**Hand-over after the customer visit: four-wheel unmanned ground vehicle chassis**

The customer is a specialist maker who sells through dealers to farms, site inspectors and technical colleges. They want a small battery-driven vehicle base with an open load tray. Users fit their own instruments or simply carry goods. Dealers do the repairs, so the wheels, the battery and the drive must come off with hand tools.

What it has to do:

- Carry 50 kg on a flat area of at least 450 x 600 mm, no higher than 450 mm above the ground.
- Pass an 800 mm door opening and fit a 1100 mm van bay lengthways.
- Weigh 90 kg without load, so that two people can manage it on a ramp.
- Run at 3.6 km/h from a 48 V supply with 1600 W of rated drive power.
- Climb a 40% slope fully laden, and stand on it with the power off.
- Turn on the spot, and climb a 70 mm kerb.
- Cover 10 km on firm, level ground per charge.
- Live outdoors in rain, mud and hose spray: IP55.
- Give the payload 24 V at 2 A and CAN through an M12 A-coded, four-pole socket.
- Have an emergency stop that works by wire alone, without software. A person must be able to push the vehicle when its drives are off.

They plan 150 a year. The works cost should stay below about EUR 5,500, for a list price near EUR 11,000.

The customer's works is a metal fabricator with its own machine shop. There is no money for moulds or press tools on this product. Their edge-tumbling machine is too small for body-sized pieces, so those edges are dressed by hand; keep such pieces few.

## Design

## What the slope and the kerb ask of a wheel

I expect 89 kg empty, so 139 kg laden: 1,364 N, or 341 N a wheel.

- **Climbing 40%:** 1,364 x 0.371 = 506 N, plus 63 N of rolling drag at 5%. That is 569 N x 0.157 m / 4 = 22 N m a wheel.
- **Standing on it:** 506 x 0.157 / 4 = 20 N m.
- **Kerb, 70 mm:** a wheel lifting its own load by torque alone needs 341 N x 0.131 m = 45 N m, briefly.
- **Kerb strike:** I take 2.4 kN fore and aft on one wheel, still to be tested.

## Turning, driving and springing: the options

| Choice | Option | Result |
|---|---|---|
| Steering | Steered wheels | On-the-spot turning needs each wheel at atan(292.5/277) = 47°, with four more actuators to pay for |
| | **Skidding** | Uses only the four wheel drives |
| Drive | Frame motors and chains | The wheel moves 50 mm up and 14 mm sideways, so the chain runs out of line |
| | Direct hub motors | 36 N m is 29 times the torque of a 1.25 N m motor |
| | **Geared hub motors** | Leave the space between the axles to the battery |
| Springing | One swing arm a wheel | A 136 mm arm tilts the wheel 22° over its travel |
| | **Two equal, parallel wishbones** | The wheel stays upright |

Skidding favours a short wheelbase: 585 mm on a 554 mm track. With 0.55 sideways friction, turning takes 341 x 0.55 x 292.5/277 x 0.157 = 31 N m a wheel. Grippier ground draws on peak torque.

## A 35 : 1 hub inside a 6 inch rim

The motor gives 1.25 N m; at 3,000 rpm that is 393 W. One planetary stage with a standing carrier gives 5 : 1, only 6 N m. Two stages share one ring gear: suns of 17 teeth, planets of 34, ring of 85, module 1. The ratio is (1 + 5)² - 1 = 35. After losses I count on 36 N m rated and 70 N m peak. At 3.6 km/h the wheel turns at 61 rpm and the motor at about 2,130.

The second stage's pins stand still. At peak they hold 72 N m, so each takes 72 / (3 x 0.0255) = 940 N. Each pin is borne at both ends, in the housing and in a steel cheek: 470 N on 8 x 4 mm is 15 MPa in the aluminium.

Two 80 x 100 x 10 bearings sit 22 mm apart, with the tyre's middle 37 mm beyond the outer one. That bearing sees 341 x 59/22 = 910 N from weight and 188 x 157/22 = 1,340 N from skidding, and 2,400 x 59/22 = 6.4 kN in the kerb strike, against a 12.7 kN rating.

A spring-applied brake of 1 N m on the motor shaft holds 35 N m at the wheel; the slope asks 20.

## Wishbones that survive the kerb

The arms pivot on shoulder screws in holes reamed after welding, so fit sets toe and camber. Each arm is a V of two 12 x 3 mm S355 tubes. The kerb strike puts about 4.7 kN and 33 N m into the worst leg: 55 + 208 = 263 MPa. S235 would yield; S355, with 355 MPa, holds if the test confirms the 2.4 kN.

With the vehicle standing empty, the 12.3 N/mm spring is squeezed by 10 mm, and its 123 N carry the corner. A 50 kg load lowers the body by 12 mm. A polyurethane buffer ends the bump travel. For a laden drop of 100 mm I estimate at most 1.3 kN in each shock, about five times the standing load.

## A tube cage, with the load floor just above the electronics

The frame is 20 x 20 x 2 mm square tube with 6 mm bulkheads at the wishbones. A moulded body is ruled out by its tool. Welded tube needs only a jig and leaves the side open for the battery.

The heights stack up closely: battery top 286 mm, control box 313.5 to 398 with its lid screws, tray floor 408. The tray is 518 x 698 mm inside. In 3 mm aluminium it weighs 3.2 kg; in 2 mm steel it would weigh 6.2.

The body is four panels of 3 mm aluminium, 4.7 kg together. At 5 mm they would weigh 7.8 kg, and steel as thick as theirs would weigh 2.9 times as much. Only these, the tray and the battery shelf need hand-dressed edges.

## Current, heat and stopping

All wheels at peak torque and full speed draw 4 x 70 x 6.37 / 0.7 / 48 = 53 A, through an 80 A fuse and a 100 A contactor. Two two-axis drives cost less room and wiring than four single ones.

Downhill, the motors feed the battery. At 54.2 V a chopper diverts this into a 6 ohm resistor: 54.2² / 6 = 490 W at most. It is rated 400 W, and a laden 40% descent gives back 340 W.

One stop-button contact cuts the contactor coil, the brakes' supply and the drives' enable. A held button at the rear opens the brakes for pushing.

Each motor has one hybrid cable. It loops between the wishbones, crosses the bulkhead in a slit grommet and plugs into the control box.

## Materials and processes at 150 a year

| Pieces | Material | Process and what it asks |
|---|---|---|
| Cage tubes | S235 | Sawn; coped where the round rail crosses |
| Rails | S235 tube 20 x 1.5 | Bent in halves, welded to rings |
| Brackets, tabs, lugs | S235, 3 mm | Laser, some bent; tumbled |
| Bulkheads, carriers | S355, 4 and 6 mm | Laser, welded, pivots reamed |
| Wishbone eyes and legs | S355 | Turned; sawn and notched |
| Panels | 5052-H32, 3 mm | Laser; two bends at most |
| Tray | 5052-H32, 3 mm | Laser, countersink and bend, open corners that drain |
| Motor housing | 6061-T6 | Turned and milled |
| Hub shell | S355 | Turned; keeps its bearing fit when warm |
| Ring gear | 42CrMo4 | Turned, broached, hardened, ground |
| Suns, planets | 16MnCr5 | Hobbed, case-hardened |
| Rims | S355, 2.5 mm | Spun halves |
| Control box, heat plate | 5052-H32 | Laser; the box folded |

Bought: tyres, motor and brake sets, bearings, seals, dampers, battery, drives, contactor, converter, resistor, controls and connectors.

## Building it, and taking it apart at a dealer's

1. Weld the cage in a jig, ream the pivots, coat, set the rivet nuts.
2. Build each hub and corner on the bench, then bolt the corner into its bay.
3. Slide the battery in sideways on its shelf; lower the control box; plug in the motors.
4. Fit tray, panels and clamps, then the wheels.

A wheel comes off with three nuts. With the side panels off, the battery slides out after its plugs and four bolts. With the tray and the adjoining panels off, a corner comes out whole once its wheel, motor plug, cable grommet, two inner pivots and upper shock bolt are undone.

## Check against the brief

| Target | Verdict |
|---|---|
| 50 kg on 450 x 600 mm | Area met, 518 x 698; load to be tested |
| Load floor 450 mm | Met: 408, and 418 at full droop |
| Door 800 mm | Met: 701, and 719 with wheels at full bump |
| Bay 1100 mm | Met: about 1000 |
| 90 kg | Not shown yet: 89 kg is an estimate, only 1% under. With a 2 mm steel tray, 5 mm panels and a 30 Ah pack it would be 98 kg, 9% over; the 3 mm aluminium tray, the 3 mm panels and the 20 Ah pack of 9.5 kg save about 3 kg each, 98 - 9 = 89 kg. Tray and panels dent more easily, and their stiffness has to be tested. The brakes' reserve battery may use up the last kilogram, so all masses have to be added up with it before release, and the first vehicle must go on the scales |
| 48 V, 1600 W | Met: four 400 W motors |
| 3.6 km/h | Met: 2,130 of 3,000 motor rpm |
| 40% slope, laden | Torque met, 36 against 22 N m, and brakes 35 against 20; grip to be tested |
| Turning on the spot | To be tested on high-grip ground |
| 70 mm kerb | Clearance met, 93 mm under the motors; climbing to be tested |
| 10 km | To be tested; the pack allows 960 x 0.9 / 2.8 h = 310 W on average, level rolling takes about 68 W at the ground |
| IP55 | To be tested; the body is open below, so box, hubs and connectors are sealed singly |
| Payload socket | Met: M12 A with four pins for 4 A, CAN, and 24 V at 2 A: with 1.7 A for contactor and brakes that is 3.7 of the converter's 5 A |
| Stop by wire | Met: one contact cuts the contactor, the brakes' supply and the drives' enable |
| Pushing by hand | **Missed:** brakes release while the button is held, but not with the stop button pressed or the key off, and with a flat battery pushing needs 24 V fed into the payload socket; effort to be tested. With the key off and the button held, a small 24 V reserve battery must feed the brakes, and them alone, so that with the key on the stop button always closes them; its size has to be worked out, and 90 - 89 = 1 kg is left for it |
| Hand-tool service | Met: three nuts a wheel, four bolts for the battery, and each hub motor leaves with its bolted corner |
| 150 a year, no moulds or press tools | No such tools: met, by the processes above. The volume isn't shown: machine hours for 4 x 150 = 600 hubs a year have to be worked out |
| Few hand-dressed pieces | Met: six, the four panels, tray and battery shelf |
| Works cost | Not costed; a costing against EUR 5,500 is due before release. A low cost is served by skid steering, four like hubs, one ring for two gear stages, two double drives and sheet and tube without moulds |

Weak spots:

- At full bump the tyre has 7 mm to the arch, so packed mud will rub. This stays open: the side panels' arches must be cut larger.
- Housing and planet cheek are bored together and must be replaced as a pair.

I haven't yet drawn the brakes' reserve supply and the larger arches into the model that follows. That holds up its release.

design.py (build123d, millimetres) builds the pieces and their assembly, and ends with product, the parts list, where each made piece names the folder of its shop programs. Its other words: bodies: what moves as one, the first standing still; joins: how the copies of a body hold; joints: a tree, each at 0 in the pose drawn; stops: copies that meet at the end of a range; loops: pins that close a linkage; couples: gears, screws, belts and cables; rolls: how it runs on the floor; springs: their two ends; cables: drawn only; order: each copy with the way it comes from, and how far; show: about six seconds of the product at work; along: threaded on before the wire is fixed; bends: pressed aside as the other moves; carries: the load of its use; yearly: how many are made in a year; spec: the ratings, loads, sizes and flows of such a product; drives: what moves each axis; tools: tool points with their payload; tolerances: datums, sizes and fits that matter, by piece. Part 1 of 4:

FILE: design.py
"""Four-wheel skid-steer UGV chassis: welded tube frame, four wishbone corners, geared hub motors, red aluminium panels."""

from math import acos, asin, atan2, cos, degrees, dist, hypot, pi, radians, sin, sqrt, tan

from build123d import *


# ================================================================ sizes; the front (stop button) is -y, the axles lie along x
HEIGHT = 470
AXLE_Y, AXLE_Z, TYRE_X = 292.5, 157, 277
CLEAR = {2.5: 2.9, 3: 3.4, 4: 4.5, 5: 5.5, 6: 6.6, 8: 9}  # clearance holes, ISO 273 medium
PITCH = {2.5: 0.45, 3: 0.5, 4: 0.7, 5: 0.8, 6: 1, 8: 1.25, 12: 1.5}
LEAD_IN, RUNNING, TIGHT = 0.5, 0.04, 0.03  # chamfer on fits, play of a running fit, interference of a press fit
SMALL_FIT, SLIDING, SPIGOT_PLAY = 0.008, 0.02, 0.1  # interference of the rotor bearings' turning rings; play of a small fit that is pushed on by hand, and of a large one
EDGE_BREAK = 0.3  # the cut edges of sheet pieces that are too large to tumble are brushed

# rails and deck
RAIL_D, RAIL_WALL, RAIL_BEND, RAIL_SEAM_X = 20, 1.5, 30, 200
RAIL_X, RAIL_Y, TOP_RAIL_Z, DECK_Z = 276, 366, 458, 405
RAIL_POST_OFF, COPE_LAND = 39, 5
TAB_T, NUT_HOLE, NUT_HEAD, WASHER_T = 3, 9, 1.5, 1.6  # tabs carry M6 rivet nuts
EAR_SET = RAIL_D / 2 - NUT_HEAD - TAB_T
EAR_RISE = sqrt((RAIL_D / 2) ** 2 - EAR_SET**2)
TRAY_T, TRAY_X, TRAY_Y, TRAY_RIM, TRAY_CORNER = 3, 262, 352, 18, 18  # it lifts out between the clamps
TRAY_SCREW_X = 230

# panels and their clamps
PANEL_T, PANEL_BEND, PANEL_ROUND, PANEL_HOLE = 3, 6.5, 8, 7  # ISO 273 coarse, for the scatter of the welded frame
SIDE_X, END_Y = RAIL_X + RAIL_D / 2, RAIL_Y + RAIL_D / 2  # inner faces
NOTCH_Z = 405
END_HALF, END_EAR, END_NOTCH = 278, 176, 150
SHOULDER_Z, SLOPE, SLOPE_L = 366, 29, 140
APRON, APRON_L, APRON_HALF, WING_L = 56, 186, 172, 47
APRON_SCREW_X, APRON_SCREW_S = 158, 169
SLOT_W, SLOT_END, SLOT_POINT = 26, 109, 18
SLOTS = ((76.5, 30), (139, 45), (201.5, 54))  # across, and where the point begins down the slope
METER_S, BUTTON_S, METER_HOLE, BUTTON_HOLE = 35, 95, 45, 22.3  # the button's hole is that of IEC 60947-5-1
SOCKET_X, CHARGE_THREAD, PAYLOAD_THREAD = 25, 20, 16  # in the rear slope; neither socket takes the other's plug
AERIAL_X, AERIAL_HOLE = 40, 6.5  # beside the key switch, outside the metal body
RELEASE_D, RELEASE_TRAVEL = 16, 2.5  # the button that opens the brakes while it is held, on the key switch's other side
TAIL_D, BOOT_L = 14, 22  # the controls' terminals, and the boots over them
SIDE_HALF, SIDE_EAR, SIDE_NOTCH, SIDE_LOW = 369, 250, 177, 139
ARCH_R, ARCH_Z = 185, 176
CLAMP_T, CLAMP_W, CLAMP_LEG, CLAMP_LIP, CLAMP_BEND, CLAMP_PITCH = 2, 59, 42, 17, 2, 40
CLAMP_X, CLAMP_Y, CLAMP_SCREW_Z, CLAMP_NOTCH = 213, 301, 437, 4

# chassis cage of square tube
TUBE, TUBE_WALL, TUBE_ROUND = 20, 2, 2
CAGE_X, FLOOR_Z, FLOOR_BAR_Y = 160, 158, 75
BAY = 109  # room for the wishbones between two bulkheads, which a 10 x 120 shoulder screw spans
MID_Y, CORNER_Y = AXLE_Y - (BAY + TUBE) / 2, AXLE_Y + (BAY + TUBE) / 2
CAGE_IN, CAGE_LOW, CAGE_TOP = CAGE_X - TUBE / 2, FLOOR_Z - TUBE / 2, DECK_Z - TUBE
COPE_LIP = 4  # a coped bar runs this far past the middle of the deck rail
BAR_END = SIDE_X - NUT_HEAD - TAB_T
SILL_L = 2 * FLOOR_BAR_Y - TUBE
BULKHEAD_T, BULKHEAD_LOW, BULKHEAD_TOP, BULKHEAD_BEAM, BULKHEAD_SPINE = 6, 145, 292, 28, 78
KEEL_L = AXLE_Y - BAY / 2 - BULKHEAD_T - FLOOR_BAR_Y - TUBE / 2  # it takes the wheels' push from the bulkheads to the floor
CRUSH_D, CRUSH_WALL, THICK_WASHER = 14, 2, 3  # sleeves where a bolt crosses a tube, and the washers that span them
CABLE_WAY, PLUG_WAY = (60, 215), 22  # where a motor's cable crosses the bulkhead, and the hole that passes its plug
GROMMET_X, GROMMET_Z, GROMMET_HOLE, GROMMET_BORE = 18, BULKHEAD_TOP - BULKHEAD_BEAM / 2, 12, 8
BOX_BAR_X, BOX_FIX_Y, RESISTOR_X = 110, 150, 245

# suspension: a parallelogram of two equal wishbones
INNER_X, OUTER_X, LOWER_Z, ARM_DROP, ARM_GAP = 42, 168, 108, 50, 116
ARM_L, ARM_SLOPE = hypot(OUTER_X - INNER_X, ARM_DROP), degrees(atan2(ARM_DROP, OUTER_X - INNER_X))
BUMP, DROOP = 40, 10  # travel at the wheel, up and down from where it stands unladen
FORK, CHEEK_T, SIDE_PLAY, BUSH_WALL = 43, 4, 0.3, 1
BUSH_MOUTH, BUSH_PLAY = BUSH_WALL, 0.015  # flanged bushes, ISO 3547: the seat's chamfer clears the flange's bend, and the planets' pins are ground to f7
INNER_EYE, INNER_PIN, OUTER_EYE, OUTER_PIN, SLEEVE_WALL = 20, 12, 18, 10, 1.5
INNER_BOLT, OUTER_BOLT, SLEEVE_PLAY = 10, 8, 0.1  # shoulder screws in holes reamed in line: they set the wheel's toe and camber
LEG_D, LEG_WALL, LEG_INNER_Y, LEG_OUTER_Y = 12, 3, 42, 8.5
LEG_L, LEG_SPLAY = hypot(ARM_L, LEG_INNER_Y - LEG_OUTER_Y), degrees(atan2(LEG_INNER_Y - LEG_OUTER_Y, ARM_L))
LEG_ENDS = (6, LEG_L - 4.5)
WEB_T, WEB_W, WEB_LOW, WEB_TOP = 6, 94, 119, 211
LUG_AT, LUG_R, SHOCK_FORK, SHOCK_TOP = (-8, 21), 8, 18, (130, 388)
SHOCK_D, SHOCK_BODY, SHOCK_SEAT, SHOCK_ROD = 26, 78, 22, 8
BUFFER_D, BUFFER_L, BUFFER_Z = 22, 30, 21  # met 20 up at the wheel (laden: 12); a drop of 100 squeezes it to 11 with 1.3 kN, and the piston keeps 4 in hand
SPRING_WIRE, SPRING_D, SPRING_COILS, SPRING_FITTED, SPRING_FREE = 4.5, 38, 9, 100, 110  # 12.3 N/mm: its 123 N carry the unladen corner

# hub motor: z runs outward from the carrier's web
MOTOR_X = 178
FLANGE_D, LOBE_R, LOBE_PCD, LOBES = 108, 8, 112, 6
BACK_T, BACK_FLOOR, PILOT_D, PILOT_L = 14, 3, 34, 13
BACK_POCKET, BACK_ROOM, ROOM_Z = 61, 82, 5.5  # the ring-shaped room round the brake takes the leads and their plugs
LEAD_PLUG, LEAD_PLUG_R, LEAD_PLUG_ANGLE, LEAD_PLUG_IN = (10, 20, 5), 33.5, 45, 5  # a mated pair, its place below the axle, and how far the plug goes in
MOUNT_X, MOUNT_Y, GLAND_R = 38, 29, 34.5
SENSOR_POCKET, SENSOR_Z, SENSOR_PITCH = 26, -3, 18
FLANGE_Z, BRAKE_BORE, WALL_Z, NOSE_Z, NOSE_HOLE, BOSS_D = 22, 70.5, 70.5, 76, 12, 28
COLLAR_D, COLLAR_Z = 99, 25  # it reaches into the shell's mouth: a labyrinth, packed with grease, ahead of the lip seal
SEAL_LAND, SEAL_W, WEAR_TIGHT = 85, 9, 0.06  # the lips run on a hardened ring, which is still 0.03 tight on the axle at -10 C
ROTOR_SEAL_D, ROTOR_SEAL_W, NOSE_LIP = 14, 4, 1  # it keeps the gears' grease from the motor and the dry brake
MAIN_BORE, MAIN_OD, MAIN_W, MAIN_Z = 80, 100, 10, (35, 57)  # two 61816 bearings: the turning outer rings are pressed into steel, the standing inner ones slide on
CLIP_GROOVE, CLIP_SLOT = 76.5, 2.65  # DIN 471
SMALL_BORE, SMALL_OD, SMALL_W, SMALL_Z = 8, 19, 6, (36.5, 64.5)  # two 698 bearings: the turning inner rings are pressed on, the outer ones slide in
WAVE_OD, WAVE_ID, WAVE_T, WAVE_HIGH = SMALL_OD + RUNNING, 15.3, 0.25, 1  # the wave washer behind the inboard one: 1.9 high when free, it springs out against its bore
BRAKE_Z, BRAKE_PLATE_T, BRAKE_D, BRAKE_L, BRAKE_PCD = 34, 4, 56, 29, 48
CUP_BORE, CUP_FLANGE, CUP_PCD, CUP_SCREWS = 65, 4, 76, 3  # the brake plate is the floor of a cup, which is screwed to the housing
LEAD_SLOT, LEAD_SLOT_R, LEAD_R = (16, 8), 28.2, 30  # the stator's leads and plugs pass through it
STATOR_D, STATOR_Z, STACK, WINDING, STATOR_BORE, ROTOR_BORE, AIR_GAP = 70, 64.5, 18, 5, 51, 40, 0.6
SHAFT_Z, SUN_SEAT, KEY, KEY_L, KEY_DEPTH, KEY_Z = (10, 105), 7, 2, 8, 1.2, (29, 98)
SUN_CLIP, SUN_CLIP_OD, SUN_CLIP_T = 5, 11, 0.7  # DIN 6799
MAGNET_D, MAGNET_T, MAGNET_SUNK = 6, 2.5, 1.5  # magnetised across; about 55 mT at the chip
HOLDER_D, HOLDER_Z, HOLDER_STEM, HOLDER_STEM_L = 7.8, 2, 4, 5  # aluminium keeps the magnet 6.5 from the steel shaft; the brake's hub passes over it
MODULE, SUN_TEETH, PLANET_TEETH, RING_TEETH, BACKLASH = 1, 17, 34, 85, 0.1  # the gear room is a third filled with lithium EP grease, NLGI 0
RING_ADDENDUM = 0.8  # its tips clear the fillets of the planets
PLANET_R, PLANET_W, PLANET_RECESS = MODULE * (SUN_TEETH + PLANET_TEETH) / 2, 8, (14.5, 1.5)
THRUST_D, THRUST_T, END_PLAY = 14, 0.5, 0.1  # bronze washers: under each pin's head, and at both ends of the output sun
PIN_D, PIN_SEAT, PIN_HEAD, PIN_HEAD_T = 8, 7, 13, 1  # the spider's pins are pressed in up to their shoulders
PIN_FOOT, PIN_STUB = 4, PIN_D  # the output pins are borne at both ends, in one bore through cheek and housing: 940 N at peak torque, 15 MPa in the housing and 20 in the cheek
CAGE_D, CAGE_BORE, CAGE_H, CAGE_POCKET = 74, 44, 9.5, 38  # three posts of the housing stand between the planets and carry that cheek
PLANET_CHEEK_T, PLANET_CHEEK_HOLE, CAGE_PCD, CAGE_SPREAD, DOWEL_D, DOWEL_L = 3, 21, 62, 14, 5, 12  # on each post a dowel takes the torque, between two screws
STAGE = RING_TEETH / SUN_TEETH
RATIO = (1 + STAGE) ** 2 - 1  # 35 : 1; the second stage's pins stand still and the ring turns
SPIDER_D, SPIDER_Z, SPIDER_T, SPIDER_HEX = 66, 89, 4, 12.5
PIN_Z = (NOSE_Z, SPIDER_Z + SPIDER_T)
PLANET_Z = [z + END_PLAY + BUSH_WALL for z in PIN_Z]
OUTPUT_SUN_Z, INPUT_SUN_Z, INPUT_SUN_W = NOSE_Z + THRUST_T + END_PLAY, PIN_Z[1] + THRUST_T + 2 * END_PLAY, 9
SUN_CLIP_Z = INPUT_SUN_Z + INPUT_SUN_W + END_PLAY
SHELL_Z, SHELL_D, SHELL_WAIST, SHELL_SHOULDER = (23, 99.5), 120, 107, 96
RING_Z, RING_FLANGE, RING_RECESS, HUB_PCD, HUB_SCREWS = (76.5, 102.7), 5, 89, 109, 6
SPIGOT_RELIEF = 0.3  # the cover's spigot ends short of the floor of the ring's recess, so that only the flange with the O-ring bears
COVER_SPIGOT_Z = RING_Z[1] + SPIGOT_RELIEF
COVER_Z, DISC_Z, CAP_Z, CAP_D, CAP_PCD, CAP_HOLE = SHELL_Z[1] + RING_FLANGE, 111, 120, 52, 40, 5
STUD_PCD, STUDS, STUD_L, STUD_KNURL, STUD_HEAD = 80, 3, 20, 8.5, (12, 2)
STUD_SEAT = COVER_Z + END_PLAY + STUD_HEAD[1]  # the studs are pressed in from inside, and the ring gear's flange lies behind their heads
HUB_CLOCK = {1: -6.5, -1: 48.5}  # of the left and the right wheels, in teeth of the ring
CORD, CORD_DEPTH, CORD_SLOT, FACE_RING_D, RING_GROOVE_Z = 2, 1.6, 2.7, 98, 90  # O-rings

# wheel: (across, radius) from the tyre's middle
TYRE_SHAPE = ((0, AXLE_Z), (24, 154.5), (43, 146.5), (58, 134.5), (69, 118), (73.5, 102), (72.5, 91), (69, 84))
TYRE_WALL, TREAD_COUNT, GROOVE_W, GROOVE_DEPTH = 6, 15, 7.5, 3
LONG_GROOVE = ((0, 0), (12, 1.2), (22, 4.3), (31, 8.5), (45, 14.5), (65, 21.5), (86, 27), (101, 30))  # (along the tread, degrees round)
SHORT_GROOVE = ((18, 14.5), (30, 19.5), (47, 25.8), (67, 31.6), (86, 36.5), (101, 40))
RIM_SEAT, RIM_HALF = 152.4 / 2, 127 / 2  # the standard 6 x 5 inch rim: bead seat 152.4, 127 between the flanges
BEAD_R = RIM_SEAT - 1.6  # the tyre's beads are stretched onto their seats
RIM_T, RIM_LIP, RIM_STEP, RIM_HEEL = 2.5, 83, 49, 2.5
RIM_OFFSET = MOTOR_X + DISC_Z + RIM_T - TYRE_X  # where the two halves meet
RIM_RING, RIM_RING_T = (96, 65), 3  # the ring under the wheel nuts
RIM_PCD, RIM_SCREW, RIM_SCREWS, RIM_POCKET = 86, 5, 6, (11, 3.2)  # screws from the hub's side into that ring keep the halves together
VALVE_Z, VALVE_HOLE = 24, 8.5

# battery and control box
SHELF_T, SHELF_X, SHELF_Y, SHELF_LIP, SHELF_STOP, PAD_T = 2, 175, 132, 14, 25, 8
PAD_SET, GASKET_SET = 0.7, 0.65  # the foam is squeezed by 30 and 35%
SHELF_Z = FLOOR_Z + TUBE / 2
BATTERY, STRAP_W, STRAP_Y = (360, 180, 110), 25, 110
BATTERY_Z = SHELF_Z + SHELF_T + PAD_SET * PAD_T
BOX_T, BOX_X, BOX_Y, HEAT_T, PILLAR_L, GASKET_T, GASKET_W, LID_RIM, LID_GAP = 2, 140, 170, 6, 70, 4, 12, 14, 4
BOX_CORNER, SEAL_T, SEAL_SET = 5, 1, 0.8  # sealing washers, free and squeezed
BOX_Z = BULKHEAD_TOP + TUBE + NUT_HEAD
HEAT_Z = BOX_Z + BOX_T + HEAT_T
LID_Z = HEAT_Z + SEAL_SET + PILLAR_L
BOX_H = LID_Z - GASKET_SET * GASKET_T - BOX_Z
HEAT_X, HEAT_Y, FOOT_T = 132, 160, 2.5
GLAND_Z, GLAND_STEP, AUX_X, DATA_X = 340, 22, 88, -123
POWER_GLANDS = [(AUX_X, 1, GLAND_Z), (AUX_X, 1, GLAND_Z + GLAND_STEP)]  # x, end, z
SIGNAL_GLANDS = [(-AUX_X, -1, GLAND_Z), (-AUX_X, -1, GLAND_Z + GLAND_STEP), (-AUX_X, 1, GLAND_Z + GLAND_STEP), (AUX_X, -1, GLAND_Z), (DATA_X, 1, GLAND_Z + GLAND_STEP)]
AERIAL_GLANDS, RELEASE_GLANDS = [(-AUX_X, 1, GLAND_Z)], [(GLAND_STEP - AUX_X, 1, GLAND_Z + GLAND_STEP)]
GLAND_KINDS = {"Box gland": POWER_GLANDS, "Signal gland": SIGNAL_GLANDS, "Aerial gland": AERIAL_GLANDS, "Release gland": RELEASE_GLANDS}
GLANDS = [gland for kind in GLAND_KINDS.values() for gland in kind]
MOTOR_PLUG_X, MOTOR_PLUG_Z, MOTOR_PLUG_D, MOTOR_PLUG_OUT, MOTOR_PLUG_IN = 30, 366, 16, 29, 16  # the motors plug into the box's end walls
POWER_CABLE, SIGNAL_CABLE, THIN_CABLE, CABLE_BEND, SPLICE_Z = 6.5, 5, 3, 3.7, 7  # bends in diameters; where the cores part inside the motor
RESISTOR, RESISTOR_FOOT = (56, 126, 110), 3
DRIVE, DRIVE_Y, DRIVE_PLUG_Y, DRIVE_PLUG_W = (150, 97, 31), 105, -20, 14
UNITS = {  # place on the heat plate, and the screw holes about it
    "Wheel drive": ([(0, -DRIVE_Y), (0, DRIVE_Y)], [(x, y) for x in (-81, 81) for y in (-30, 30)]),
    "Converter": ([(15, 0)], [(0, -40), (0, 40)]),
    "Contactor": ([(105, -10)], [(0, -35), (0, 35)]),
    "Fuse": ([(112, 95)], [(0, -32), (0, 32)]),
    "Converter fuse": ([(68, -5)], [(0, -24), (0, 24)]),
    "Brake chopper": ([(112, -100)], [(0, -32), (0, 32)]),
    "Receiver": ([(-110, 90)], [(0, -29), (0, 29)]),
}
BOARD, BOARD_AT, BOARD_HOLES, BOARD_LIFT = (90, 100, 1.6), (-80, 0), (80, 90), 8
BOARD_PLUGS = {
    "supply": (38, 16), "coil": (38, 0), "receiver": (-39, 12), "stop": (-8, -43), "meter": (-25, -43), "payload": (-8, 43),
    "front brakes": (-31, 43), "rear brakes": (-22, 43), "front drive": (20, -43), "rear drive": (20, 43), "release": (5, 43), "battery": (-39, 30),
}


# ================================================================ sketches that many pieces use
UP = (Align.CENTER, Align.CENTER, Align.MIN)
DOWN = (Align.CENTER, Align.CENTER, Align.MAX)


def polar(radius, angle):
    return radius * cos(radians(angle)), radius * sin(radians(angle))


def outline(points, plane=Plane.XY):
    """A polygon; a third number rounds that corner."""
    area = sum(a[0] * b[1] - a[1] * b[0] for a, b in zip(points, [*points[1:], points[0]]))
    with BuildSketch(plane) as sketch:
        Polygon(*[p[:2] for p in points[:: 1 if area > 0 else -1]], align=None)
        for x, y, radius in (p for p in points if len(p) > 2):
            fillet(sketch.vertices().sort_by_distance((x, y, 0))[0], radius)
    return sketch.sketch


def mirrored(half):
    """The points of one half, and their mirror image across x = 0."""
    return [*half, *[(-p[0], *p[1:]) for p in reversed(half) if p[0]]]


def chamfered(points):
    """A closed row of points; a third number breaks that corner."""
    out = []
    for before, p, after in zip([points[-1], *points], points, [*points[1:], points[0]]):
        out += [tuple(a + (b - a) * p[2] / dist(p[:2], q[:2]) for a, b in zip(p[:2], q[:2])) for q in (before, after)] if len(p) > 2 else [p]
    return out


def section(points):
    """The half section of a turned piece, from (diameter, z, chamfer)."""
    return outline(chamfered([(p[0] / 2, *p[1:]) for p in points]), Plane.XZ)


def folded(points, t, radius, plane):
    """The section of bent sheet: the points follow one face, the metal lies to their left. A third number is that bend's own inside radius."""
    ways = [(Vector(b[:2]) - Vector(a[:2])).normalized() for a, b in zip(points, points[1:])]
    near, far = [], []
    for p, a, b in zip(points, [ways[0], *ways], [*ways, ways[-1]]):
        inside, left = p[2] if len(p) > 2 else radius, a.cross(b).Z
        q = Vector(p[:2]) + Vector(-a.Y - b.Y, a.X + b.X) * (t / (1 + a.dot(b)))
        near.append((*p[:2], inside + t * (left > 0)) if abs(left) > 1e-6 else p[:2])
        far.append((q.X, q.Y, inside + t * (left < 0)) if abs(left) > 1e-6 else (q.X, q.Y))
    return outline(near + far[::-1], plane)


def cut_edges(sheet, t):
    """Where the cut faces of a sheet piece meet its two sides; the round holes that screws and controls cover are left out."""
    across = lambda edge: edge.geom_type == GeomType.LINE and abs(edge.length - t) < 1e-4
    covered = lambda edge: edge.is_closed and round(2 * edge.radius) <= METER_HOLE
    return [edge for face in sheet.faces() if any(map(across, face.edges())) for edge in face.edges() if not across(edge) and not covered(edge)]


def teeth(count, addendum=1.0, dedendum=1.25, backlash=BACKLASH):
    """Involute spur teeth, 20 degrees, the first on +x."""
    pitch = MODULE * count / 2
    base, tip, root = pitch * cos(radians(20)), pitch + addendum * MODULE, pitch - dedendum * MODULE
    involute = lambda r: degrees(tan(acos(base / r)) - acos(base / r))
    half = lambda r: degrees((pi * MODULE / 2 - backlash) / (2 * pitch)) + involute(pitch) - involute(max(r, base))
    flank = (max(base, root), pitch, tip)
    edges = []
    for middle in (360 * k / count for k in range(count)):
        rising, falling = ([polar(r, middle + side * half(r)) for r in flank] for side in (-1, 1))
        edges += [Edge.make_three_point_arc(*rising), Edge.make_line(rising[2], falling[2]), Edge.make_three_point_arc(*falling[::-1])]
        gap = [falling[0], polar(root, middle + half(root)), polar(root, middle + 360 / count - half(root)), polar(flank[0], middle + 360 / count - half(root))]
        edges += [Edge.make_line(a, b) for a, b in zip(gap, gap[1:]) if dist(a, b) > 1e-6]
    return Face(Wire(edges))


def square_tube(plane):
    with BuildSketch(plane) as tube:
        RectangleRounded(TUBE, TUBE, TUBE_ROUND)
        Rectangle(TUBE - 2 * TUBE_WALL, TUBE - 2 * TUBE_WALL, mode=Mode.SUBTRACT)
    return tube.sketch


def annulus(outer, inner, plane=Plane.XY):
    with BuildSketch(plane) as ring:
        Circle(outer / 2)
        Circle(inner / 2, mode=Mode.SUBTRACT)
    return ring.sketch


def discs(d, points, plane=Plane.XY):
    with BuildSketch(plane) as holes:
        with Locations(*points):
            Circle(d / 2)
    return holes.sketch


def circle_of(pcd, count, start=0):
    return [polar(pcd / 2, start + 360 * k / count) for k in range(count)]


def corners(x, y):
    return [(-x, -y), (x, -y), (-x, y), (x, y)]


# ================================================================ panels, rails and tray
SHOULDER = Vector(0, -PANEL_T, SHOULDER_Z)
DOWN_SLOPE, DOWN_APRON = Vector(0, *polar(1, 180 + SLOPE)), Vector(0, *polar(1, -APRON))
NOSE = SHOULDER + DOWN_SLOPE * SLOPE_L
SLOPE_FACE = Plane(SHOULDER, x_dir=(1, 0, 0), z_dir=DOWN_SLOPE.cross(Vector(1, 0, 0)))  # outer faces of an end panel; -y runs down them
APRON_FACE = Plane(NOSE, x_dir=(1, 0, 0), z_dir=DOWN_APRON.cross(Vector(1, 0, 0)))


def ear(clamp, inner, notch):
    """The top edge of a panel from an ear's outer end inward; the clamp lies flush in its notch."""
    a, b = clamp + CLAMP_W / 2 + 0.3, clamp - CLAMP_W / 2 - 0.3
    return [(a, HEIGHT), (a, HEIGHT - CLAMP_NOTCH), (b, HEIGHT - CLAMP_NOTCH), (b, HEIGHT), (inner, HEIGHT, 6), (notch, NOTCH_Z, 6)]


def clamp_holes(clamp):
    return [(side * clamp + off, CLAMP_SCREW_Z) for side in (-1, 1) for off in (-CLAMP_PITCH / 2, CLAMP_PITCH / 2)]


def end_panel(controls, edge_break):
    fold = [Vector(0, -PANEL_T, HEIGHT), SHOULDER, NOSE, NOSE + DOWN_APRON * APRON_L]
    with BuildPart() as panel:
        extrude(folded([(p.Y, p.Z) for p in fold], PANEL_T, PANEL_BEND, Plane.YZ), END_HALF, both=True)
        above = [(END_HALF + 5, HEIGHT + 5), (END_HALF + 5, NOTCH_Z), (END_HALF, NOTCH_Z), (END_HALF, HEIGHT, PANEL_ROUND), *ear(CLAMP_X, END_EAR, END_NOTCH)]
        extrude(outline(mirrored(above), Plane.XZ), PANEL_T, mode=Mode.SUBTRACT)
        extrude(discs(PANEL_HOLE, clamp_holes(CLAMP_X), Plane.XZ), PANEL_T, mode=Mode.SUBTRACT)
        below = [(END_HALF + 5, -APRON_L - 5), (END_HALF + 5, -WING_L / 2), (END_HALF, -WING_L / 2), (END_HALF, -WING_L, PANEL_ROUND), (APRON_HALF, -WING_L, 6), (APRON_HALF, -APRON_L, PANEL_ROUND)]
        extrude(outline(mirrored(below), APRON_FACE), -PANEL_T, mode=Mode.SUBTRACT)
        extrude(discs(PANEL_HOLE, [(x, -APRON_SCREW_S) for x in (-APRON_SCREW_X, APRON_SCREW_X)], APRON_FACE), -PANEL_T, mode=Mode.SUBTRACT)
        with BuildSketch(SLOPE_FACE):
            for x, point in [(side * x, point) for x, point in SLOTS for side in (-1, 1)]:
                foot = SLOT_W / 2 - SLOT_END
                Polygon((x, -point), (x - SLOT_W / 2, -point - SLOT_POINT), (x - SLOT_W / 2, foot), (x + SLOT_W / 2, foot), (x + SLOT_W / 2, -point - SLOT_POINT), align=None)
                with Locations((x, foot)):
                    Circle(SLOT_W / 2)
            for x, down, d in controls:
                with Locations((x, -down)):
                    Circle(d / 2)
        extrude(amount=-PANEL_T, mode=Mode.SUBTRACT)
        if edge_break:
            chamfer(cut_edges(panel, PANEL_T), edge_break)
    return panel.part


def make_front_panel(edge_break=EDGE_BREAK):
    return end_panel([(0, METER_S, METER_HOLE), (0, BUTTON_S, BUTTON_HOLE)], edge_break)


def make_rear_panel(edge_break=EDGE_BREAK):
    return end_panel([(-SOCKET_X, METER_S, CHARGE_THREAD + 0.3), (SOCKET_X, METER_S, PAYLOAD_THREAD + 0.3), (0, BUTTON_S, BUTTON_HOLE), (AERIAL_X, BUTTON_S, AERIAL_HOLE), (-AERIAL_X, BUTTON_S, RELEASE_D + 0.2)], edge_break)  # sockets, key switch, aerial and release button


def make_side_panel(edge_break=EDGE_BREAK):
    tongue, brow = AXLE_Y - ARCH_R, ARCH_Z + ARCH_R
    half = [(tongue, SIDE_LOW, PANEL_ROUND), (tongue, brow, ARCH_R), (SIDE_HALF, brow, PANEL_ROUND), (SIDE_HALF, HEIGHT, PANEL_ROUND), *ear(CLAMP_Y, SIDE_EAR, SIDE_NOTCH)]
    with BuildPart() as panel:
        extrude(outline(mirrored(half), Plane.XZ), PANEL_T)
        extrude(discs(PANEL_HOLE, [*clamp_holes(CLAMP_Y), (-FLOOR_BAR_Y, FLOOR_Z), (FLOOR_BAR_Y, FLOOR_Z)], Plane.XZ), PANEL_T, mode=Mode.SUBTRACT)
        if edge_break:
            chamfer(cut_edges(panel, PANEL_T), edge_break)
    return panel.part


CLAMP_FACE = -RAIL_D / 2 - PANEL_T - CLAMP_T  # from the rail's middle
CLAMP_HOLES = [(-CLAMP_PITCH / 2, CLAMP_SCREW_Z), (CLAMP_PITCH / 2, CLAMP_SCREW_Z)]


def make_rail_clamp():
    lip = RAIL_D / 2 + 0.3 + CLAMP_T
    with BuildPart() as clamp:
        extrude(folded([(lip, HEIGHT - CLAMP_LIP), (lip, HEIGHT), (CLAMP_FACE, HEIGHT), (CLAMP_FACE, HEIGHT - CLAMP_LEG)], CLAMP_T, CLAMP_BEND, Plane.YZ), CLAMP_W / 2, both=True)
        fillet(clamp.edges().filter_by(Axis.Y).group_by(Axis.Z)[0], 4)
        extrude(discs(PANEL_HOLE, CLAMP_HOLES, Plane.XZ), -CLAMP_FACE, mode=Mode.SUBTRACT)
    return clamp.part


RAIL_PATH = [(RAIL_SEAM_X, -RAIL_Y), (RAIL_X, -RAIL_Y), (RAIL_X, RAIL_Y), (-RAIL_SEAM_X, RAIL_Y)]


def make_rail_half():
    """Two make a ring; the seams lie under the clamps."""
    with BuildPart() as rail:
        with BuildLine() as path:
            FilletPolyline(*RAIL_PATH, radius=RAIL_BEND)
        sweep(annulus(RAIL_D, RAIL_D - 2 * RAIL_WALL, Plane((*RAIL_PATH[0], 0), z_dir=(1, 0, 0))), path.line)
    return rail.part


RAIL_GAP = TOP_RAIL_Z - DECK_Z


def make_rail_post():
    with BuildPart() as post:
        extrude(annulus(RAIL_D, RAIL_D - 2 * RAIL_WALL, Plane.YZ), RAIL_GAP / 2 - COPE_LAND, both=True)
        extrude(discs(RAIL_D, [(-RAIL_GAP / 2, 0), (RAIL_GAP / 2, 0)]), RAIL_D, both=True, mode=Mode.SUBTRACT)
    return post.part


def make_ear_plate():
    face = Plane.XZ.offset(EAR_SET)
    with BuildPart() as plate:
        with BuildSketch(face):
            with Locations((0, DECK_Z + RAIL_GAP / 2)):
                RectangleRounded(2 * (RAIL_POST_OFF - EAR_RISE), RAIL_GAP - 2 * EAR_RISE, 2)
        extrude(amount=TAB_T)
        extrude(discs(NUT_HOLE, CLAMP_HOLES, face), TAB_T, mode=Mode.SUBTRACT)
    return plate.part


def pan(x, y, rim, t, corner):
    """A floor 2x by 2y with four rims folded up, which stop `corner` short of its corners."""
    with BuildPart() as sheet:
        extrude(folded([(-x, rim), (-x, 0), (x, 0), (x, rim)], t, t, Plane.XZ), y - corner, both=True)
        extrude(folded([(-y, rim), (-y, 0), (y, 0), (y, rim)], t, t, Plane.YZ), x - corner, both=True)
    return sheet.part


def make_tray(edge_break=EDGE_BREAK):
    with BuildPart() as tray:
        add(pan(TRAY_X, TRAY_Y, TRAY_RIM, TRAY_T, TRAY_CORNER))
        x, y, flat = TRAY_X - TRAY_CORNER, TRAY_Y - TRAY_CORNER, TRAY_CORNER - 4 * TRAY_T
        extrude(outline(mirrored([(x, -y - flat), (x + flat, -y), (x + flat, y), (x, y + flat)])), TRAY_T)  # the corners drain
        with Locations(*[(*p, TRAY_T) for p in TRAY_POINTS]):
            CounterSinkHole(CLEAR[6] / 2, 2.24 * 6 / 2, TRAY_T, 90)  # the screws' cones end 0.7 below the tray, inside the crush sleeves
        if edge_break:
            chamfer(cut_edges(tray, TRAY_T), edge_break)
    return tray.part


# ================================================================ wheels
def tyre_crown():
    """The tread's section, from bead to bead, as (radius, 0, across)."""
    points = [(r, 0, -w) for w, r in TYRE_SHAPE[:0:-1]] + [(r, 0, w) for w, r in TYRE_SHAPE]
    return Edge.make_spline([Vector(p) for p in points])


def groove(path):
    """The room of one groove, lofted along (distance from the crown, angle)."""
    crown = tyre_crown()
    course = Edge.make_spline([Vector(s, radians(a) * AXLE_Z) for s, a in path])
    steps = round(course.length / 9)

    def on_tread(u):
        p = course @ u
        at, turn = 0.5 + p.X / crown.length, degrees(p.Y / AXLE_Z)
        return (crown @ at).rotate(Axis.Z, turn), Vector(0, 1, 0).cross(crown % at).rotate(Axis.Z, turn)

    cuts = []
    for u in (k / steps for k in range(steps + 1)):
        (p, out), ahead = on_tread(u), on_tread(min(u + 0.01, 1))[0] - on_tread(max(u - 0.01, 0))[0]
        run_out = max(0, abs((course @ u).X) - 87) / 14 * (GROOVE_DEPTH + 0.5)  # it fades on the sidewall
        shape = mirrored([(GROOVE_W / 2 - 1, -GROOVE_DEPTH), (GROOVE_W / 2 + 0.6, 2)])
        cuts.append(Wire.make_polygon([p + out.cross(ahead.normalized()) * x + out * (y + run_out) for x, y in shape]))
    return Solid.make_loft(cuts)


def make_tyre():  # as fitted and inflated, with its tube as one wall
    lip_w, lip_r = TYRE_SHAPE[-1]
    bead = [(lip_r, lip_w), (RIM_LIP, RIM_HALF, RIM_HEEL + RIM_T), (BEAD_R, RIM_HALF, RIM_HEEL + 1)]
    air = [(r - TYRE_WALL * cos(radians(a)), w - TYRE_WALL * sin(radians(a))) for (w, r), a in zip(TYRE_SHAPE[:-1], (0, 13, 28, 45, 66, 86, 102))]
    air = [(r, -w) for r, w in air[:0:-1]] + air
    cutters = [groove([(-s, a) for s, a in LONG_GROOVE[:0:-1]] + list(LONG_GROOVE)), *[groove([(side * s, a) for s, a in SHORT_GROOVE]) for side in (-1, 1)]]
    with BuildPart() as tyre:
        with BuildSketch(Plane.XZ):
            with BuildLine():
                add(Plane.XZ.to_local_coords(tyre_crown()))
                Line((lip_r, -lip_w), (lip_r, lip_w))
            make_face()
            add(outline([*bead, *[(p[0], -p[1], *p[2:]) for p in bead[::-1]]]))
            with BuildLine():
                Spline(*air)
                Polyline(air[-1], (RIM_SEAT + 2, RIM_STEP), (RIM_SEAT + 2, -RIM_STEP), air[0])
            make_face(mode=Mode.SUBTRACT)
        revolve(axis=Axis.Z)
        with PolarLocations(0, TREAD_COUNT):
            add(cutters, mode=Mode.SUBTRACT)
    return tyre.part


def rim_wall(outer):
    """The tyre's side of a rim half, as (radius, z, inside radius); z = 0 where the halves meet."""
    shift = -RIM_OFFSET if outer else RIM_OFFSET
    well = [(52.5, 0, 4), (60.5, 14, 6), (63.5, RIM_STEP - 2 + shift, 4)] if outer else [(67, 0, 4), (68, RIM_STEP - 3 + shift, 3)]  # the inner half's flat is wider than the hub's face
    return [(CAP_D / 2 + 0.2, 0), *well, (RIM_SEAT, RIM_STEP + 2 + shift, 3), (RIM_SEAT, RIM_HALF + shift, RIM_HEEL), (RIM_LIP, RIM_HALF + shift, RIM_HEEL), (TYRE_SHAPE[-1][1], TYRE_SHAPE[-1][0] + shift)]


STUD_POINTS, RIM_POINTS = circle_of(STUD_PCD, STUDS), circle_of(RIM_PCD, RIM_SCREWS, 180 / RIM_SCREWS)


def make_rim_ring():
    with BuildPart() as ring:
        extrude(annulus(*RIM_RING), RIM_RING_T)
        extrude(discs(CLEAR[8], STUD_POINTS), RIM_RING_T, mode=Mode.SUBTRACT)
        extrude(discs(RIM_SCREW, RIM_POINTS), RIM_RING_T, mode=Mode.SUBTRACT)
    return ring.part


def rim_half(outer):
    with BuildPart() as rim:
        revolve(folded(rim_wall(outer), RIM_T, 3, Plane.XZ), Axis.Z)
        extrude(discs(CLEAR[8], STUD_POINTS), RIM_T, mode=Mode.SUBTRACT)
        extrude(discs(CLEAR[RIM_SCREW], RIM_POINTS), RIM_T, mode=Mode.SUBTRACT)
        if outer:
            extrude(discs(VALVE_HOLE, [(0, VALVE_Z)], Plane.YZ), -RIM_SEAT, mode=Mode.SUBTRACT)
    return rim.part


def make_outer_rim():
    return rim_half(True)


def make_inner_rim():
    return rim_half(False)


def make_valve():
    """z = 0 lies on the tube, and the stem points to the axle."""
    with BuildPart() as valve:
        revolve(section([(3, 0.3), (12, 0.3), (12, 10), (VALVE_HOLE, 10), (VALVE_HOLE, 22), (7.7, 22), (7.7, 32, 1), (0, 32), (0, 30), (3, 30)]), Axis.Z)
    return valve.part


# ================================================================ chassis cage; every tube lies along its own x
def cage_tube(start, end, copes=(), holes=()):
    """copes: where the deck rail crosses it; holes: (x, diameter, through both walls)."""
    with BuildPart() as tube:
        extrude(square_tube(Plane.YZ.offset(start)), end - start)
        if copes:
            extrude(discs(RAIL_D, [(x, TUBE / 2) for x in copes], Plane.XZ), TUBE, both=True, mode=Mode.SUBTRACT)
        for x, d, through in holes:
            extrude(discs(d, [(x, 0)]), TUBE, both=through, mode=Mode.SUBTRACT)
    return tube.part


TUBES = {  # start, end, copes, holes
    "Floor bar": (-BAR_END, BAR_END, (), [(RESISTOR_X, NUT_HOLE, False)]),
    "Sill": (0, SILL_L, (), ()),
    "Strap sill": (0, MID_Y - FLOOR_BAR_Y - TUBE, (), [(STRAP_Y - FLOOR_BAR_Y - TUBE / 2, CRUSH_D, True)]),
    "Keel": (0, KEEL_L, (), ()),
    "Post": (0, CAGE_TOP - CAGE_LOW, (), ()),
    "Deck beam": (-RAIL_Y - COPE_LIP, RAIL_Y + COPE_LIP, (-RAIL_Y, RAIL_Y), ()),
    "Deck bar": (-CAGE_IN, CAGE_IN, (), ()),
    "Outrigger": (CAGE_IN + TUBE, RAIL_X + COPE_LIP, (RAIL_X,), [(TRAY_SCREW_X, CRUSH_D, True)]),
    "Box bar": (-MID_Y - TUBE / 2, MID_Y + TUBE / 2, (), [(y, NUT_HOLE, False) for y in (-BOX_FIX_Y, BOX_FIX_Y)]),
}


def make_floor_bar():
    return cage_tube(*TUBES["Floor bar"])


def make_sill():
    return cage_tube(*TUBES["Sill"])


def make_strap_sill():
    return cage_tube(*TUBES["Strap sill"])


def make_keel():
    return cage_tube(*TUBES["Keel"])


def make_post():
    return cage_tube(*TUBES["Post"])


def make_deck_beam():
    return cage_tube(*TUBES["Deck beam"])


def make_deck_bar():
    return cage_tube(*TUBES["Deck bar"])


def make_outrigger():
    return cage_tube(*TUBES["Outrigger"])


def make_box_bar():
    return cage_tube(*TUBES["Box bar"])


def make_crush_sleeve():
    with BuildPart() as tube:
        extrude(annulus(CRUSH_D, CRUSH_D - 2 * CRUSH_WALL), TUBE)
    return tube.part


def make_bar_cap():
    with BuildPart() as cap:
        with BuildSketch():
            RectangleRounded(TUBE, TUBE, TUBE_ROUND)
            Circle(NUT_HOLE / 2, mode=Mode.SUBTRACT)
        extrude(amount=TAB_T)
    return cap.part


INNER_PIVOTS = [(INNER_X, LOWER_Z + ARM_DROP + k * ARM_GAP) for k in (0, 1)]
OUTER_PIVOTS = [(OUTER_X, LOWER_Z + k * ARM_GAP) for k in (0, 1)]


def make_bulkhead():
    low, high = BULKHEAD_LOW + BULKHEAD_BEAM, BULKHEAD_TOP - BULKHEAD_BEAM
    half = [(CAGE_IN - 30, BULKHEAD_LOW), (CAGE_IN, CAGE_LOW + 2), (CAGE_IN, low), (BULKHEAD_SPINE, low, 10), (BULKHEAD_SPINE, high, 10), (CAGE_IN, high), (CAGE_IN, BULKHEAD_TOP)]
    with BuildPart() as plate:
        with BuildSketch():
            add(outline(mirrored(half)))
            with Locations((0, (low + high) / 2)):
                RectangleRounded(2 * INNER_X, high - low - 10, 15, mode=Mode.SUBTRACT)
            add(discs(INNER_BOLT, mirrored(INNER_PIVOTS)), mode=Mode.SUBTRACT)
            add(discs(PLUG_WAY, mirrored([CABLE_WAY])), mode=Mode.SUBTRACT)
            add(discs(GROMMET_HOLE, [(x, GROMMET_Z) for x in (-GROMMET_X, 0, GROMMET_X)]), mode=Mode.SUBTRACT)
        extrude(amount=BULKHEAD_T)
    return plate.part


def make_shock_tab():
    """Lies about the shock's upper eye."""
    x, r = CAGE_IN - SHOCK_TOP[0], LUG_R + 2
    with BuildPart() as tab:
        with BuildSketch():
            add(outline([(0, -r), (x, CAGE_TOP + 2 - SHOCK_TOP[1]), (x, DECK_Z - 2 - SHOCK_TOP[1]), (0, r)]))
            Circle(r)
            Circle(CLEAR[6] / 2, mode=Mode.SUBTRACT)
        extrude(amount=TAB_T / 2, both=True)
    return tab.part


BRACKET_FACE = APRON_FACE.offset(-PANEL_T - NUT_HEAD)


def make_apron_bracket():
    """Drawn in the end panel's coordinates."""
    top = BRACKET_FACE.from_local_coords((0, 14 - APRON_SCREW_S, 0))
    knee = top + DOWN_APRON * ((top.Z - CAGE_LOW) / sin(radians(APRON)))
    with BuildPart() as bracket:
        extrude(folded([(top.Y, top.Z), (knee.Y, knee.Z), (END_Y - CORNER_Y - TUBE / 2, CAGE_LOW)], TAB_T, TAB_T, Plane.YZ), TUBE / 2, both=True)
        extrude(discs(NUT_HOLE, [(0, -APRON_SCREW_S)], BRACKET_FACE), -TAB_T, mode=Mode.SUBTRACT)
    return bracket.part


# ================================================================ suspension
INNER_EYE_L, OUTER_EYE_L = (gap - 2 * (BUSH_WALL + SIDE_PLAY) for gap in (BAY, FORK))


def eye_section(d, pin, length):
    bore = pin + 2 * BUSH_WALL
    return [(bore, -length / 2, BUSH_MOUTH), (d, -length / 2, LEAD_IN), (d, length / 2, LEAD_IN), (bore, length / 2, BUSH_MOUTH)]


def make_inner_eye():
    with BuildPart() as eye:
        revolve(section(eye_section(INNER_EYE, INNER_PIN, INNER_EYE_L)), Axis.Z)
    return eye.part


def make_outer_eye():
    with BuildPart() as eye:
        revolve(section(eye_section(OUTER_EYE, OUTER_PIN, OUTER_EYE_L)), Axis.Z)
    return eye.part


def make_arm_leg():
    """From the inner eye's axis at the origin along x; both ends are notched to the eyes."""
    with BuildPart() as leg:
        extrude(annulus(LEG_D, LEG_D - 2 * LEG_WALL, Plane.YZ.offset(LEG_ENDS[0])), LEG_ENDS[1] - LEG_ENDS[0])
        for x, d in ((0, INNER_EYE), (LEG_L, OUTER_EYE)):
            with Locations(Location((x, 0, 0), (0, -LEG_SPLAY, 0))):
                Cylinder(d / 2, 3 * LEG_D, mode=Mode.SUBTRACT)
    return leg.part


def make_shock_lug():
    """Lies about the upper arm's outer eye, on its leg."""
    x, z = LUG_AT
    with BuildPart() as lug:
        with BuildSketch():
            add(outline([(x - 12, LEG_D / 2), (x + 14, LEG_D / 2), (x + LUG_R, z), (x - LUG_R, z)]))
            Circle(OUTER_EYE / 2, mode=Mode.SUBTRACT)
            with Locations(LUG_AT):
                Circle(LUG_R)
                Circle(CLEAR[6] / 2, mode=Mode.SUBTRACT)
        extrude(amount=TAB_T / 2, both=True)
    return lug.part


def make_carrier_cheek():
    with BuildPart() as cheek:
        with BuildSketch():
            with Locations((OUTER_X, LOWER_Z + ARM_GAP / 2)):
                SlotCenterToCenter(ARM_GAP, OUTER_EYE, rotation=90)
            with Locations((MOTOR_X - WEB_T / 2, (WEB_LOW + WEB_TOP) / 2)):
                Rectangle(WEB_T, WEB_TOP - WEB_LOW + 0.6, mode=Mode.SUBTRACT)  # the web lies in this notch
            add(discs(OUTER_BOLT, OUTER_PIVOTS), mode=Mode.SUBTRACT)
        extrude(amount=CHEEK_T / 2, both=True)
    return cheek.part


def make_carrier_web():
    """Drawn in the motor's coordinates."""
    with BuildPart() as web:
        with BuildSketch():
            add(outline(mirrored([(WEB_W / 2, WEB_LOW - AXLE_Z, 9), (WEB_W / 2, MOUNT_Y + 10, 9), (FORK / 2 + CHEEK_T + 4, WEB_TOP - AXLE_Z, 4)])))
            Circle(PILOT_D / 2 + 0.15, mode=Mode.SUBTRACT)
            add(discs(PLUG_WAY, [(0, GLAND_R)]), mode=Mode.SUBTRACT)
            add(discs(CLEAR[6], corners(MOUNT_X, MOUNT_Y)), mode=Mode.SUBTRACT)
        extrude(amount=-WEB_T)
    return web.part


SLEEVES = {  # diameter, bore, length
    "Inner sleeve": (INNER_PIN, INNER_BOLT + SLEEVE_PLAY, BAY),
    "Outer sleeve": (OUTER_PIN, OUTER_BOLT + SLEEVE_PLAY, FORK),
    "Shock sleeve": (OUTER_PIN, OUTER_PIN - 2 * SLEEVE_WALL, SHOCK_FORK),
}


def sleeve(d, bore, length):
    with BuildPart() as tube:
        extrude(annulus(d - RUNNING, bore), length / 2, both=True)
    return tube.part


def make_inner_sleeve():
    return sleeve(*SLEEVES["Inner sleeve"])


def make_outer_sleeve():
    return sleeve(*SLEEVES["Outer sleeve"])


def make_shock_sleeve():
    return sleeve(*SLEEVES["Shock sleeve"])


def arm_angle(lift):
    return degrees(asin((ARM_DROP - lift) / ARM_L))


def shock_foot(lift=0):
    """The shock's lower eye, with the wheel lifted so far."""
    p = Vector(ARM_L + LUG_AT[0], LUG_AT[1]).rotate(Axis.Z, -arm_angle(lift))
    return INNER_PIVOTS[1][0] + p.X, INNER_PIVOTS[1][1] + p.Y


SHOCK_OPEN, SHOCK_L, SHOCK_SHUT = (dist(shock_foot(lift), SHOCK_TOP) for lift in (-DROOP, 0, BUMP))
SHOCK_MOUTH, SHOCK_RING = SHOCK_L - SHOCK_BODY, SHOCK_SEAT + SPRING_FITTED  # along the shock from its lower eye
SHOCK_GUIDE = SHOCK_MOUTH + 6


def shock_eye(z):
    with BuildPart() as eye:
        extrude(annulus(2 * LUG_R, OUTER_PIN + RUNNING, Plane((0, 0, z), z_dir=(0, 1, 0))), SHOCK_FORK / 2 - SIDE_PLAY, both=True)
    return eye.part

def make_shock_body():
    neck, bore = SHOCK_L - 13, SHOCK_D - 6
    with BuildPart() as body:
        revolve(section([(SHOCK_ROD + RUNNING, SHOCK_MOUTH), (SHOCK_D, SHOCK_MOUTH, 1), (SHOCK_D, neck, 1), (10, neck), (10, SHOCK_L - 6), (0, SHOCK_L - 6), (0, neck - 3), (bore, neck - 3), (bore, SHOCK_GUIDE), (SHOCK_ROD + RUNNING, SHOCK_GUIDE)]), Axis.Z)
        add(shock_eye(SHOCK_L))
    return body.part


def make_shock_rod():
    piston, seat = SHOCK_GUIDE + SHOCK_OPEN - SHOCK_L, SPRING_D + 4
    cup = [(BUFFER_D + 1, SHOCK_SEAT + 3), (BUFFER_D + 1, BUFFER_Z), (SHOCK_ROD, BUFFER_Z)]
    with BuildPart() as rod:
        revolve(section([(0, 6), (10, 6), (10, SHOCK_SEAT - 4), (seat, SHOCK_SEAT - 3), (seat, SHOCK_SEAT), (SPRING_D - 10, SHOCK_SEAT), (SPRING_D - 10, SHOCK_SEAT + 3, LEAD_IN), *cup, (SHOCK_ROD, piston), (SHOCK_D - 6.1, piston), (SHOCK_D - 6.1, piston + 6), (0, piston + 6)]), Axis.Z)
        add(shock_eye(0))
    return rod.part


def make_shock_buffer():
    """Its nose and two waists fold first, so that it stiffens as it is squeezed."""
    top, bore = BUFFER_Z + BUFFER_L, SHOCK_ROD - 0.3
    waists = [(d, top - down + dz) for down in (17, 9) for d, dz in ((BUFFER_D, -2), (BUFFER_D - 4, 0), (BUFFER_D, 2))]
    with BuildPart() as buffer:
        revolve(section([(bore, BUFFER_Z), (BUFFER_D, BUFFER_Z), *waists, (BUFFER_D, top, 3), (bore, top)]), Axis.Z)
    return buffer.part


def make_preload_ring():
    with BuildPart() as ring:
        revolve(section([(SHOCK_D, SHOCK_RING - 3), (SPRING_D - 10, SHOCK_RING - 3), (SPRING_D - 10, SHOCK_RING), (SPRING_D + 4, SHOCK_RING), (SPRING_D + 4, SHOCK_RING + 5, 1), (SHOCK_D, SHOCK_RING + 5)]), Axis.Z)
    return ring.part


def make_coil_spring():
    with BuildPart() as spring:
        extrude(annulus(SPRING_D, SPRING_D - 2 * SPRING_WIRE), SPRING_FITTED)
    return spring.part


# ================================================================ hub motor; sections are (diameter, z, chamfer), outside first, then the bore back
LOBE_POINTS = circle_of(LOBE_PCD, LOBES, 90)
HUB_POINTS = circle_of(HUB_PCD, HUB_SCREWS)
PIN_POINTS = circle_of(2 * PLANET_R, 3)
LOBE_SUNK, HUB_SUNK, LOBE_BLEND = 5.5, 4.3, 7
LOBED_D = LOBE_PCD + 2 * LOBE_R


def lobed_flange(z):
    with BuildSketch(Plane.XY.offset(z)) as flange:
        Circle(FLANGE_D / 2)
        with Locations(*LOBE_POINTS):
            Circle(LOBE_R)
        fillet([v for v in flange.vertices() if abs(hypot(v.X, v.Y) - FLANGE_D / 2) < 0.01 and min(dist((v.X, v.Y), p) for p in LOBE_POINTS) < LOBE_R + 0.01], LOBE_BLEND)
    return flange.sketch


def cord_groove(d, z):
    return [(d, z), (d - 2 * CORD_DEPTH, z), (d - 2 * CORD_DEPTH, z + CORD_SLOT), (d, z + CORD_SLOT)]


BACK_OUT = [(0, -PILOT_L), (PILOT_D, -PILOT_L, 1), (PILOT_D, 0), (LOBED_D, 0), (LOBED_D, BACK_T)]
BACK_IN = [(BACK_ROOM, BACK_T, 0.3), (BACK_ROOM, ROOM_Z), (BACK_POCKET, ROOM_Z), (BACK_POCKET, BACK_FLOOR), (SENSOR_POCKET, BACK_FLOOR), (SENSOR_POCKET, SENSOR_Z), (0, SENSOR_Z)]
SENSOR_POINTS, SENSOR_DEEP = circle_of(SENSOR_PITCH, 2), 7.5


def make_motor_back():
    with BuildPart() as back:
        revolve(section(BACK_OUT + BACK_IN), Axis.Z)
        extrude(lobed_flange(-PILOT_L), PILOT_L + BACK_T, mode=Mode.INTERSECT)
        extrude(discs(CLEAR[5], LOBE_POINTS), BACK_T, mode=Mode.SUBTRACT)
        extrude(discs(10, LOBE_POINTS), LOBE_SUNK, mode=Mode.SUBTRACT)
        extrude(discs(6, corners(MOUNT_X, MOUNT_Y)), BACK_T, mode=Mode.SUBTRACT)
        extrude(discs(12, [(0, GLAND_R)]), ROOM_Z, mode=Mode.SUBTRACT)
        extrude(discs(2.5, SENSOR_POINTS, Plane.XY.offset(SENSOR_Z)), -SENSOR_DEEP, mode=Mode.SUBTRACT)
    return back.part


MAIN_SEAT, SHELL_BORE, SMALL_SEAT, SMALL_POCKET = MAIN_BORE - RUNNING, MAIN_OD - TIGHT, SMALL_BORE + SMALL_FIT, SMALL_OD + SLIDING / 2
CLIP_Z, STATOR_SEAT, WINDING_ROOM = MAIN_Z[1] + MAIN_W, STATOR_D + 0.05, STATOR_D - 2
CUP_Z, CUP_RECESS = BACK_T + CORD_DEPTH, BACK_ROOM + 2 * CORD_SLOT  # the back's O-ring lies round the cup's flange
CUP_POINTS, CUP_DEEP = circle_of(CUP_PCD, CUP_SCREWS, -90), 9.5
WEAR_SEAT, ROTOR_SEAL_Z, CAGE_Z = MAIN_BORE + WEAR_TIGHT, NOSE_Z - NOSE_LIP, NOSE_Z + CAGE_H
DOWEL_POINTS = circle_of(CAGE_PCD, 3, 60)
CAGE_POINTS, CAGE_DEEP = [p for hand in (-1, 1) for p in circle_of(CAGE_PCD, 3, 60 + hand * CAGE_SPREAD)], 10
PIN_DEEP = PIN_FOOT + 0.3  # all holes in the nose are blind, so that no grease gets through
HOUSING_OUT = [
    (LOBED_D, BACK_T), (LOBED_D, FLANGE_Z), (COLLAR_D, FLANGE_Z), (COLLAR_D, COLLAR_Z, 0.3), (WEAR_SEAT, COLLAR_Z), (WEAR_SEAT, MAIN_Z[0] - 1), (MAIN_SEAT, MAIN_Z[0]),
    (MAIN_SEAT, CLIP_Z), (CLIP_GROOVE, CLIP_Z), (CLIP_GROOVE, CLIP_Z + CLIP_SLOT), (MAIN_SEAT, CLIP_Z + CLIP_SLOT), (MAIN_SEAT, NOSE_Z, LEAD_IN), (CAGE_D, NOSE_Z), (CAGE_D, CAGE_Z, LEAD_IN),
]
HOUSING_IN = [
    (CAGE_BORE, CAGE_Z), (CAGE_BORE, NOSE_Z), (NOSE_HOLE, NOSE_Z), (NOSE_HOLE, ROTOR_SEAL_Z), (ROTOR_SEAL_D, ROTOR_SEAL_Z), (ROTOR_SEAL_D, WALL_Z, 0.3), (SMALL_POCKET, WALL_Z), (SMALL_POCKET, SMALL_Z[1], LEAD_IN),
    (STATOR_SEAT, STATOR_Z), (STATOR_SEAT, STATOR_Z - STACK - 2), (BRAKE_BORE, STATOR_Z - STACK - 3), (BRAKE_BORE, CUP_Z, 0.3), (CUP_RECESS, CUP_Z), (CUP_RECESS, BACK_T),
]


def make_motor_housing():
    """The fixed axle: it holds the stator inside, the wheel's bearings outside, and the second stage's planets on its nose."""
    top = Plane.XY.offset(CAGE_Z)
    with BuildPart() as housing:
        revolve(section(HOUSING_OUT + HOUSING_IN), Axis.Z)
        extrude(lobed_flange(BACK_T), CAGE_Z, mode=Mode.INTERSECT)
        extrude(annulus(WINDING_ROOM, BOSS_D, Plane.XY.offset(STATOR_Z)), WALL_Z - STATOR_Z, mode=Mode.SUBTRACT)
        extrude(discs(5, LOBE_POINTS), FLANGE_Z, mode=Mode.SUBTRACT)
        extrude(discs(3, CUP_POINTS), CUP_Z + CUP_DEEP, mode=Mode.SUBTRACT)
        extrude(discs(CAGE_POCKET, PIN_POINTS, top), -CAGE_H, mode=Mode.SUBTRACT)
        extrude(discs(PIN_D, PIN_POINTS, top), -CAGE_H - PIN_DEEP, mode=Mode.SUBTRACT)
        extrude(discs(DOWEL_D, DOWEL_POINTS, top), -CAGE_DEEP, mode=Mode.SUBTRACT)
        extrude(discs(3, CAGE_POINTS, top), -CAGE_DEEP, mode=Mode.SUBTRACT)
    return housing.part


WEAR_SECTION = [(MAIN_BORE, COLLAR_Z, LEAD_IN), (SEAL_LAND, COLLAR_Z), (SEAL_LAND, MAIN_Z[0] - 1.5), (SEAL_LAND - 1.2, MAIN_Z[0]), (MAIN_BORE, MAIN_Z[0])]


def make_wear_ring():
    """The lip seal's track, and the shoulder of the inboard wheel bearing."""
    with BuildPart() as track:
        revolve(section(WEAR_SECTION), Axis.Z)
    return track.part


CHEEK_TOP, SINK_D = CAGE_Z + PLANET_CHEEK_T, 6.72  # countersink of ISO 10642 M3


def make_planet_cheek():
    """The seats of pins and dowels are cut through it and its housing together, and the two stay a pair, marked at one post.
    With its screws out it lifts off with pins and planets, and the wheel's bearings and seal can be drawn."""
    with BuildPart() as cheek:
        extrude(annulus(CAGE_D, PLANET_CHEEK_HOLE, Plane.XY.offset(CAGE_Z)), PLANET_CHEEK_T)
        extrude(discs(PIN_STUB, PIN_POINTS), CHEEK_TOP, mode=Mode.SUBTRACT)
        extrude(discs(DOWEL_D, DOWEL_POINTS), CHEEK_TOP, mode=Mode.SUBTRACT)
        with Locations(*[(x, y, CHEEK_TOP) for x, y in CAGE_POINTS]):
            CounterSinkHole(CLEAR[3] / 2, SINK_D / 2, PLANET_CHEEK_T, 90)
    return cheek.part


BRAKE_POINTS, CUP_D, CUP_RIM, CUP_MOUTH = circle_of(BRAKE_PCD, 3, 90), BRAKE_BORE - SPIGOT_PLAY, BACK_ROOM - SPIGOT_PLAY, CUP_Z - CUP_FLANGE
WAVE_Z, WAVE_HOLE = SMALL_Z[0] - WAVE_HIGH, 15
PLATE_OUT = [(CUP_RIM, CUP_MOUTH, 0.3), (CUP_RIM, CUP_Z), (CUP_D, CUP_Z), (CUP_D, BRAKE_Z + BRAKE_PLATE_T, LEAD_IN), (26, BRAKE_Z + BRAKE_PLATE_T), (26, SMALL_Z[0] + SMALL_W, LEAD_IN)]
PLATE_IN = [(SMALL_POCKET, SMALL_Z[0] + SMALL_W, LEAD_IN), (SMALL_POCKET, WAVE_Z), (WAVE_HOLE, WAVE_Z), (WAVE_HOLE, BRAKE_Z), (CUP_BORE, BRAKE_Z), (CUP_BORE, CUP_MOUTH, 1)]


def make_brake_plate():
    """The brake's friction face, and the seat of the rotor's inboard bearing. Three screws in its flange take the brake's torque; the flange centres the back and carries the leads' sockets."""
    with BuildPart() as plate:
        revolve(section(PLATE_OUT + PLATE_IN), Axis.Z)
        extrude(discs(3, BRAKE_POINTS), WALL_Z, mode=Mode.SUBTRACT)
        extrude(discs(CLEAR[3], CUP_POINTS), CUP_Z, mode=Mode.SUBTRACT)
        with BuildSketch():
            with Locations((0, -LEAD_SLOT_R)):
                SlotOverall(*LEAD_SLOT)
        extrude(amount=WALL_Z, mode=Mode.SUBTRACT)
    return plate.part


ROTOR_Z, JOURNAL, DRUM = (STATOR_Z - STACK - 2, STATOR_Z + 2), SMALL_BORE - RUNNING, ROTOR_BORE - RUNNING
SUN_JOURNAL, SUN_CLIP_SLOT = SUN_SEAT - SLIDING, SUN_CLIP_T + 0.05
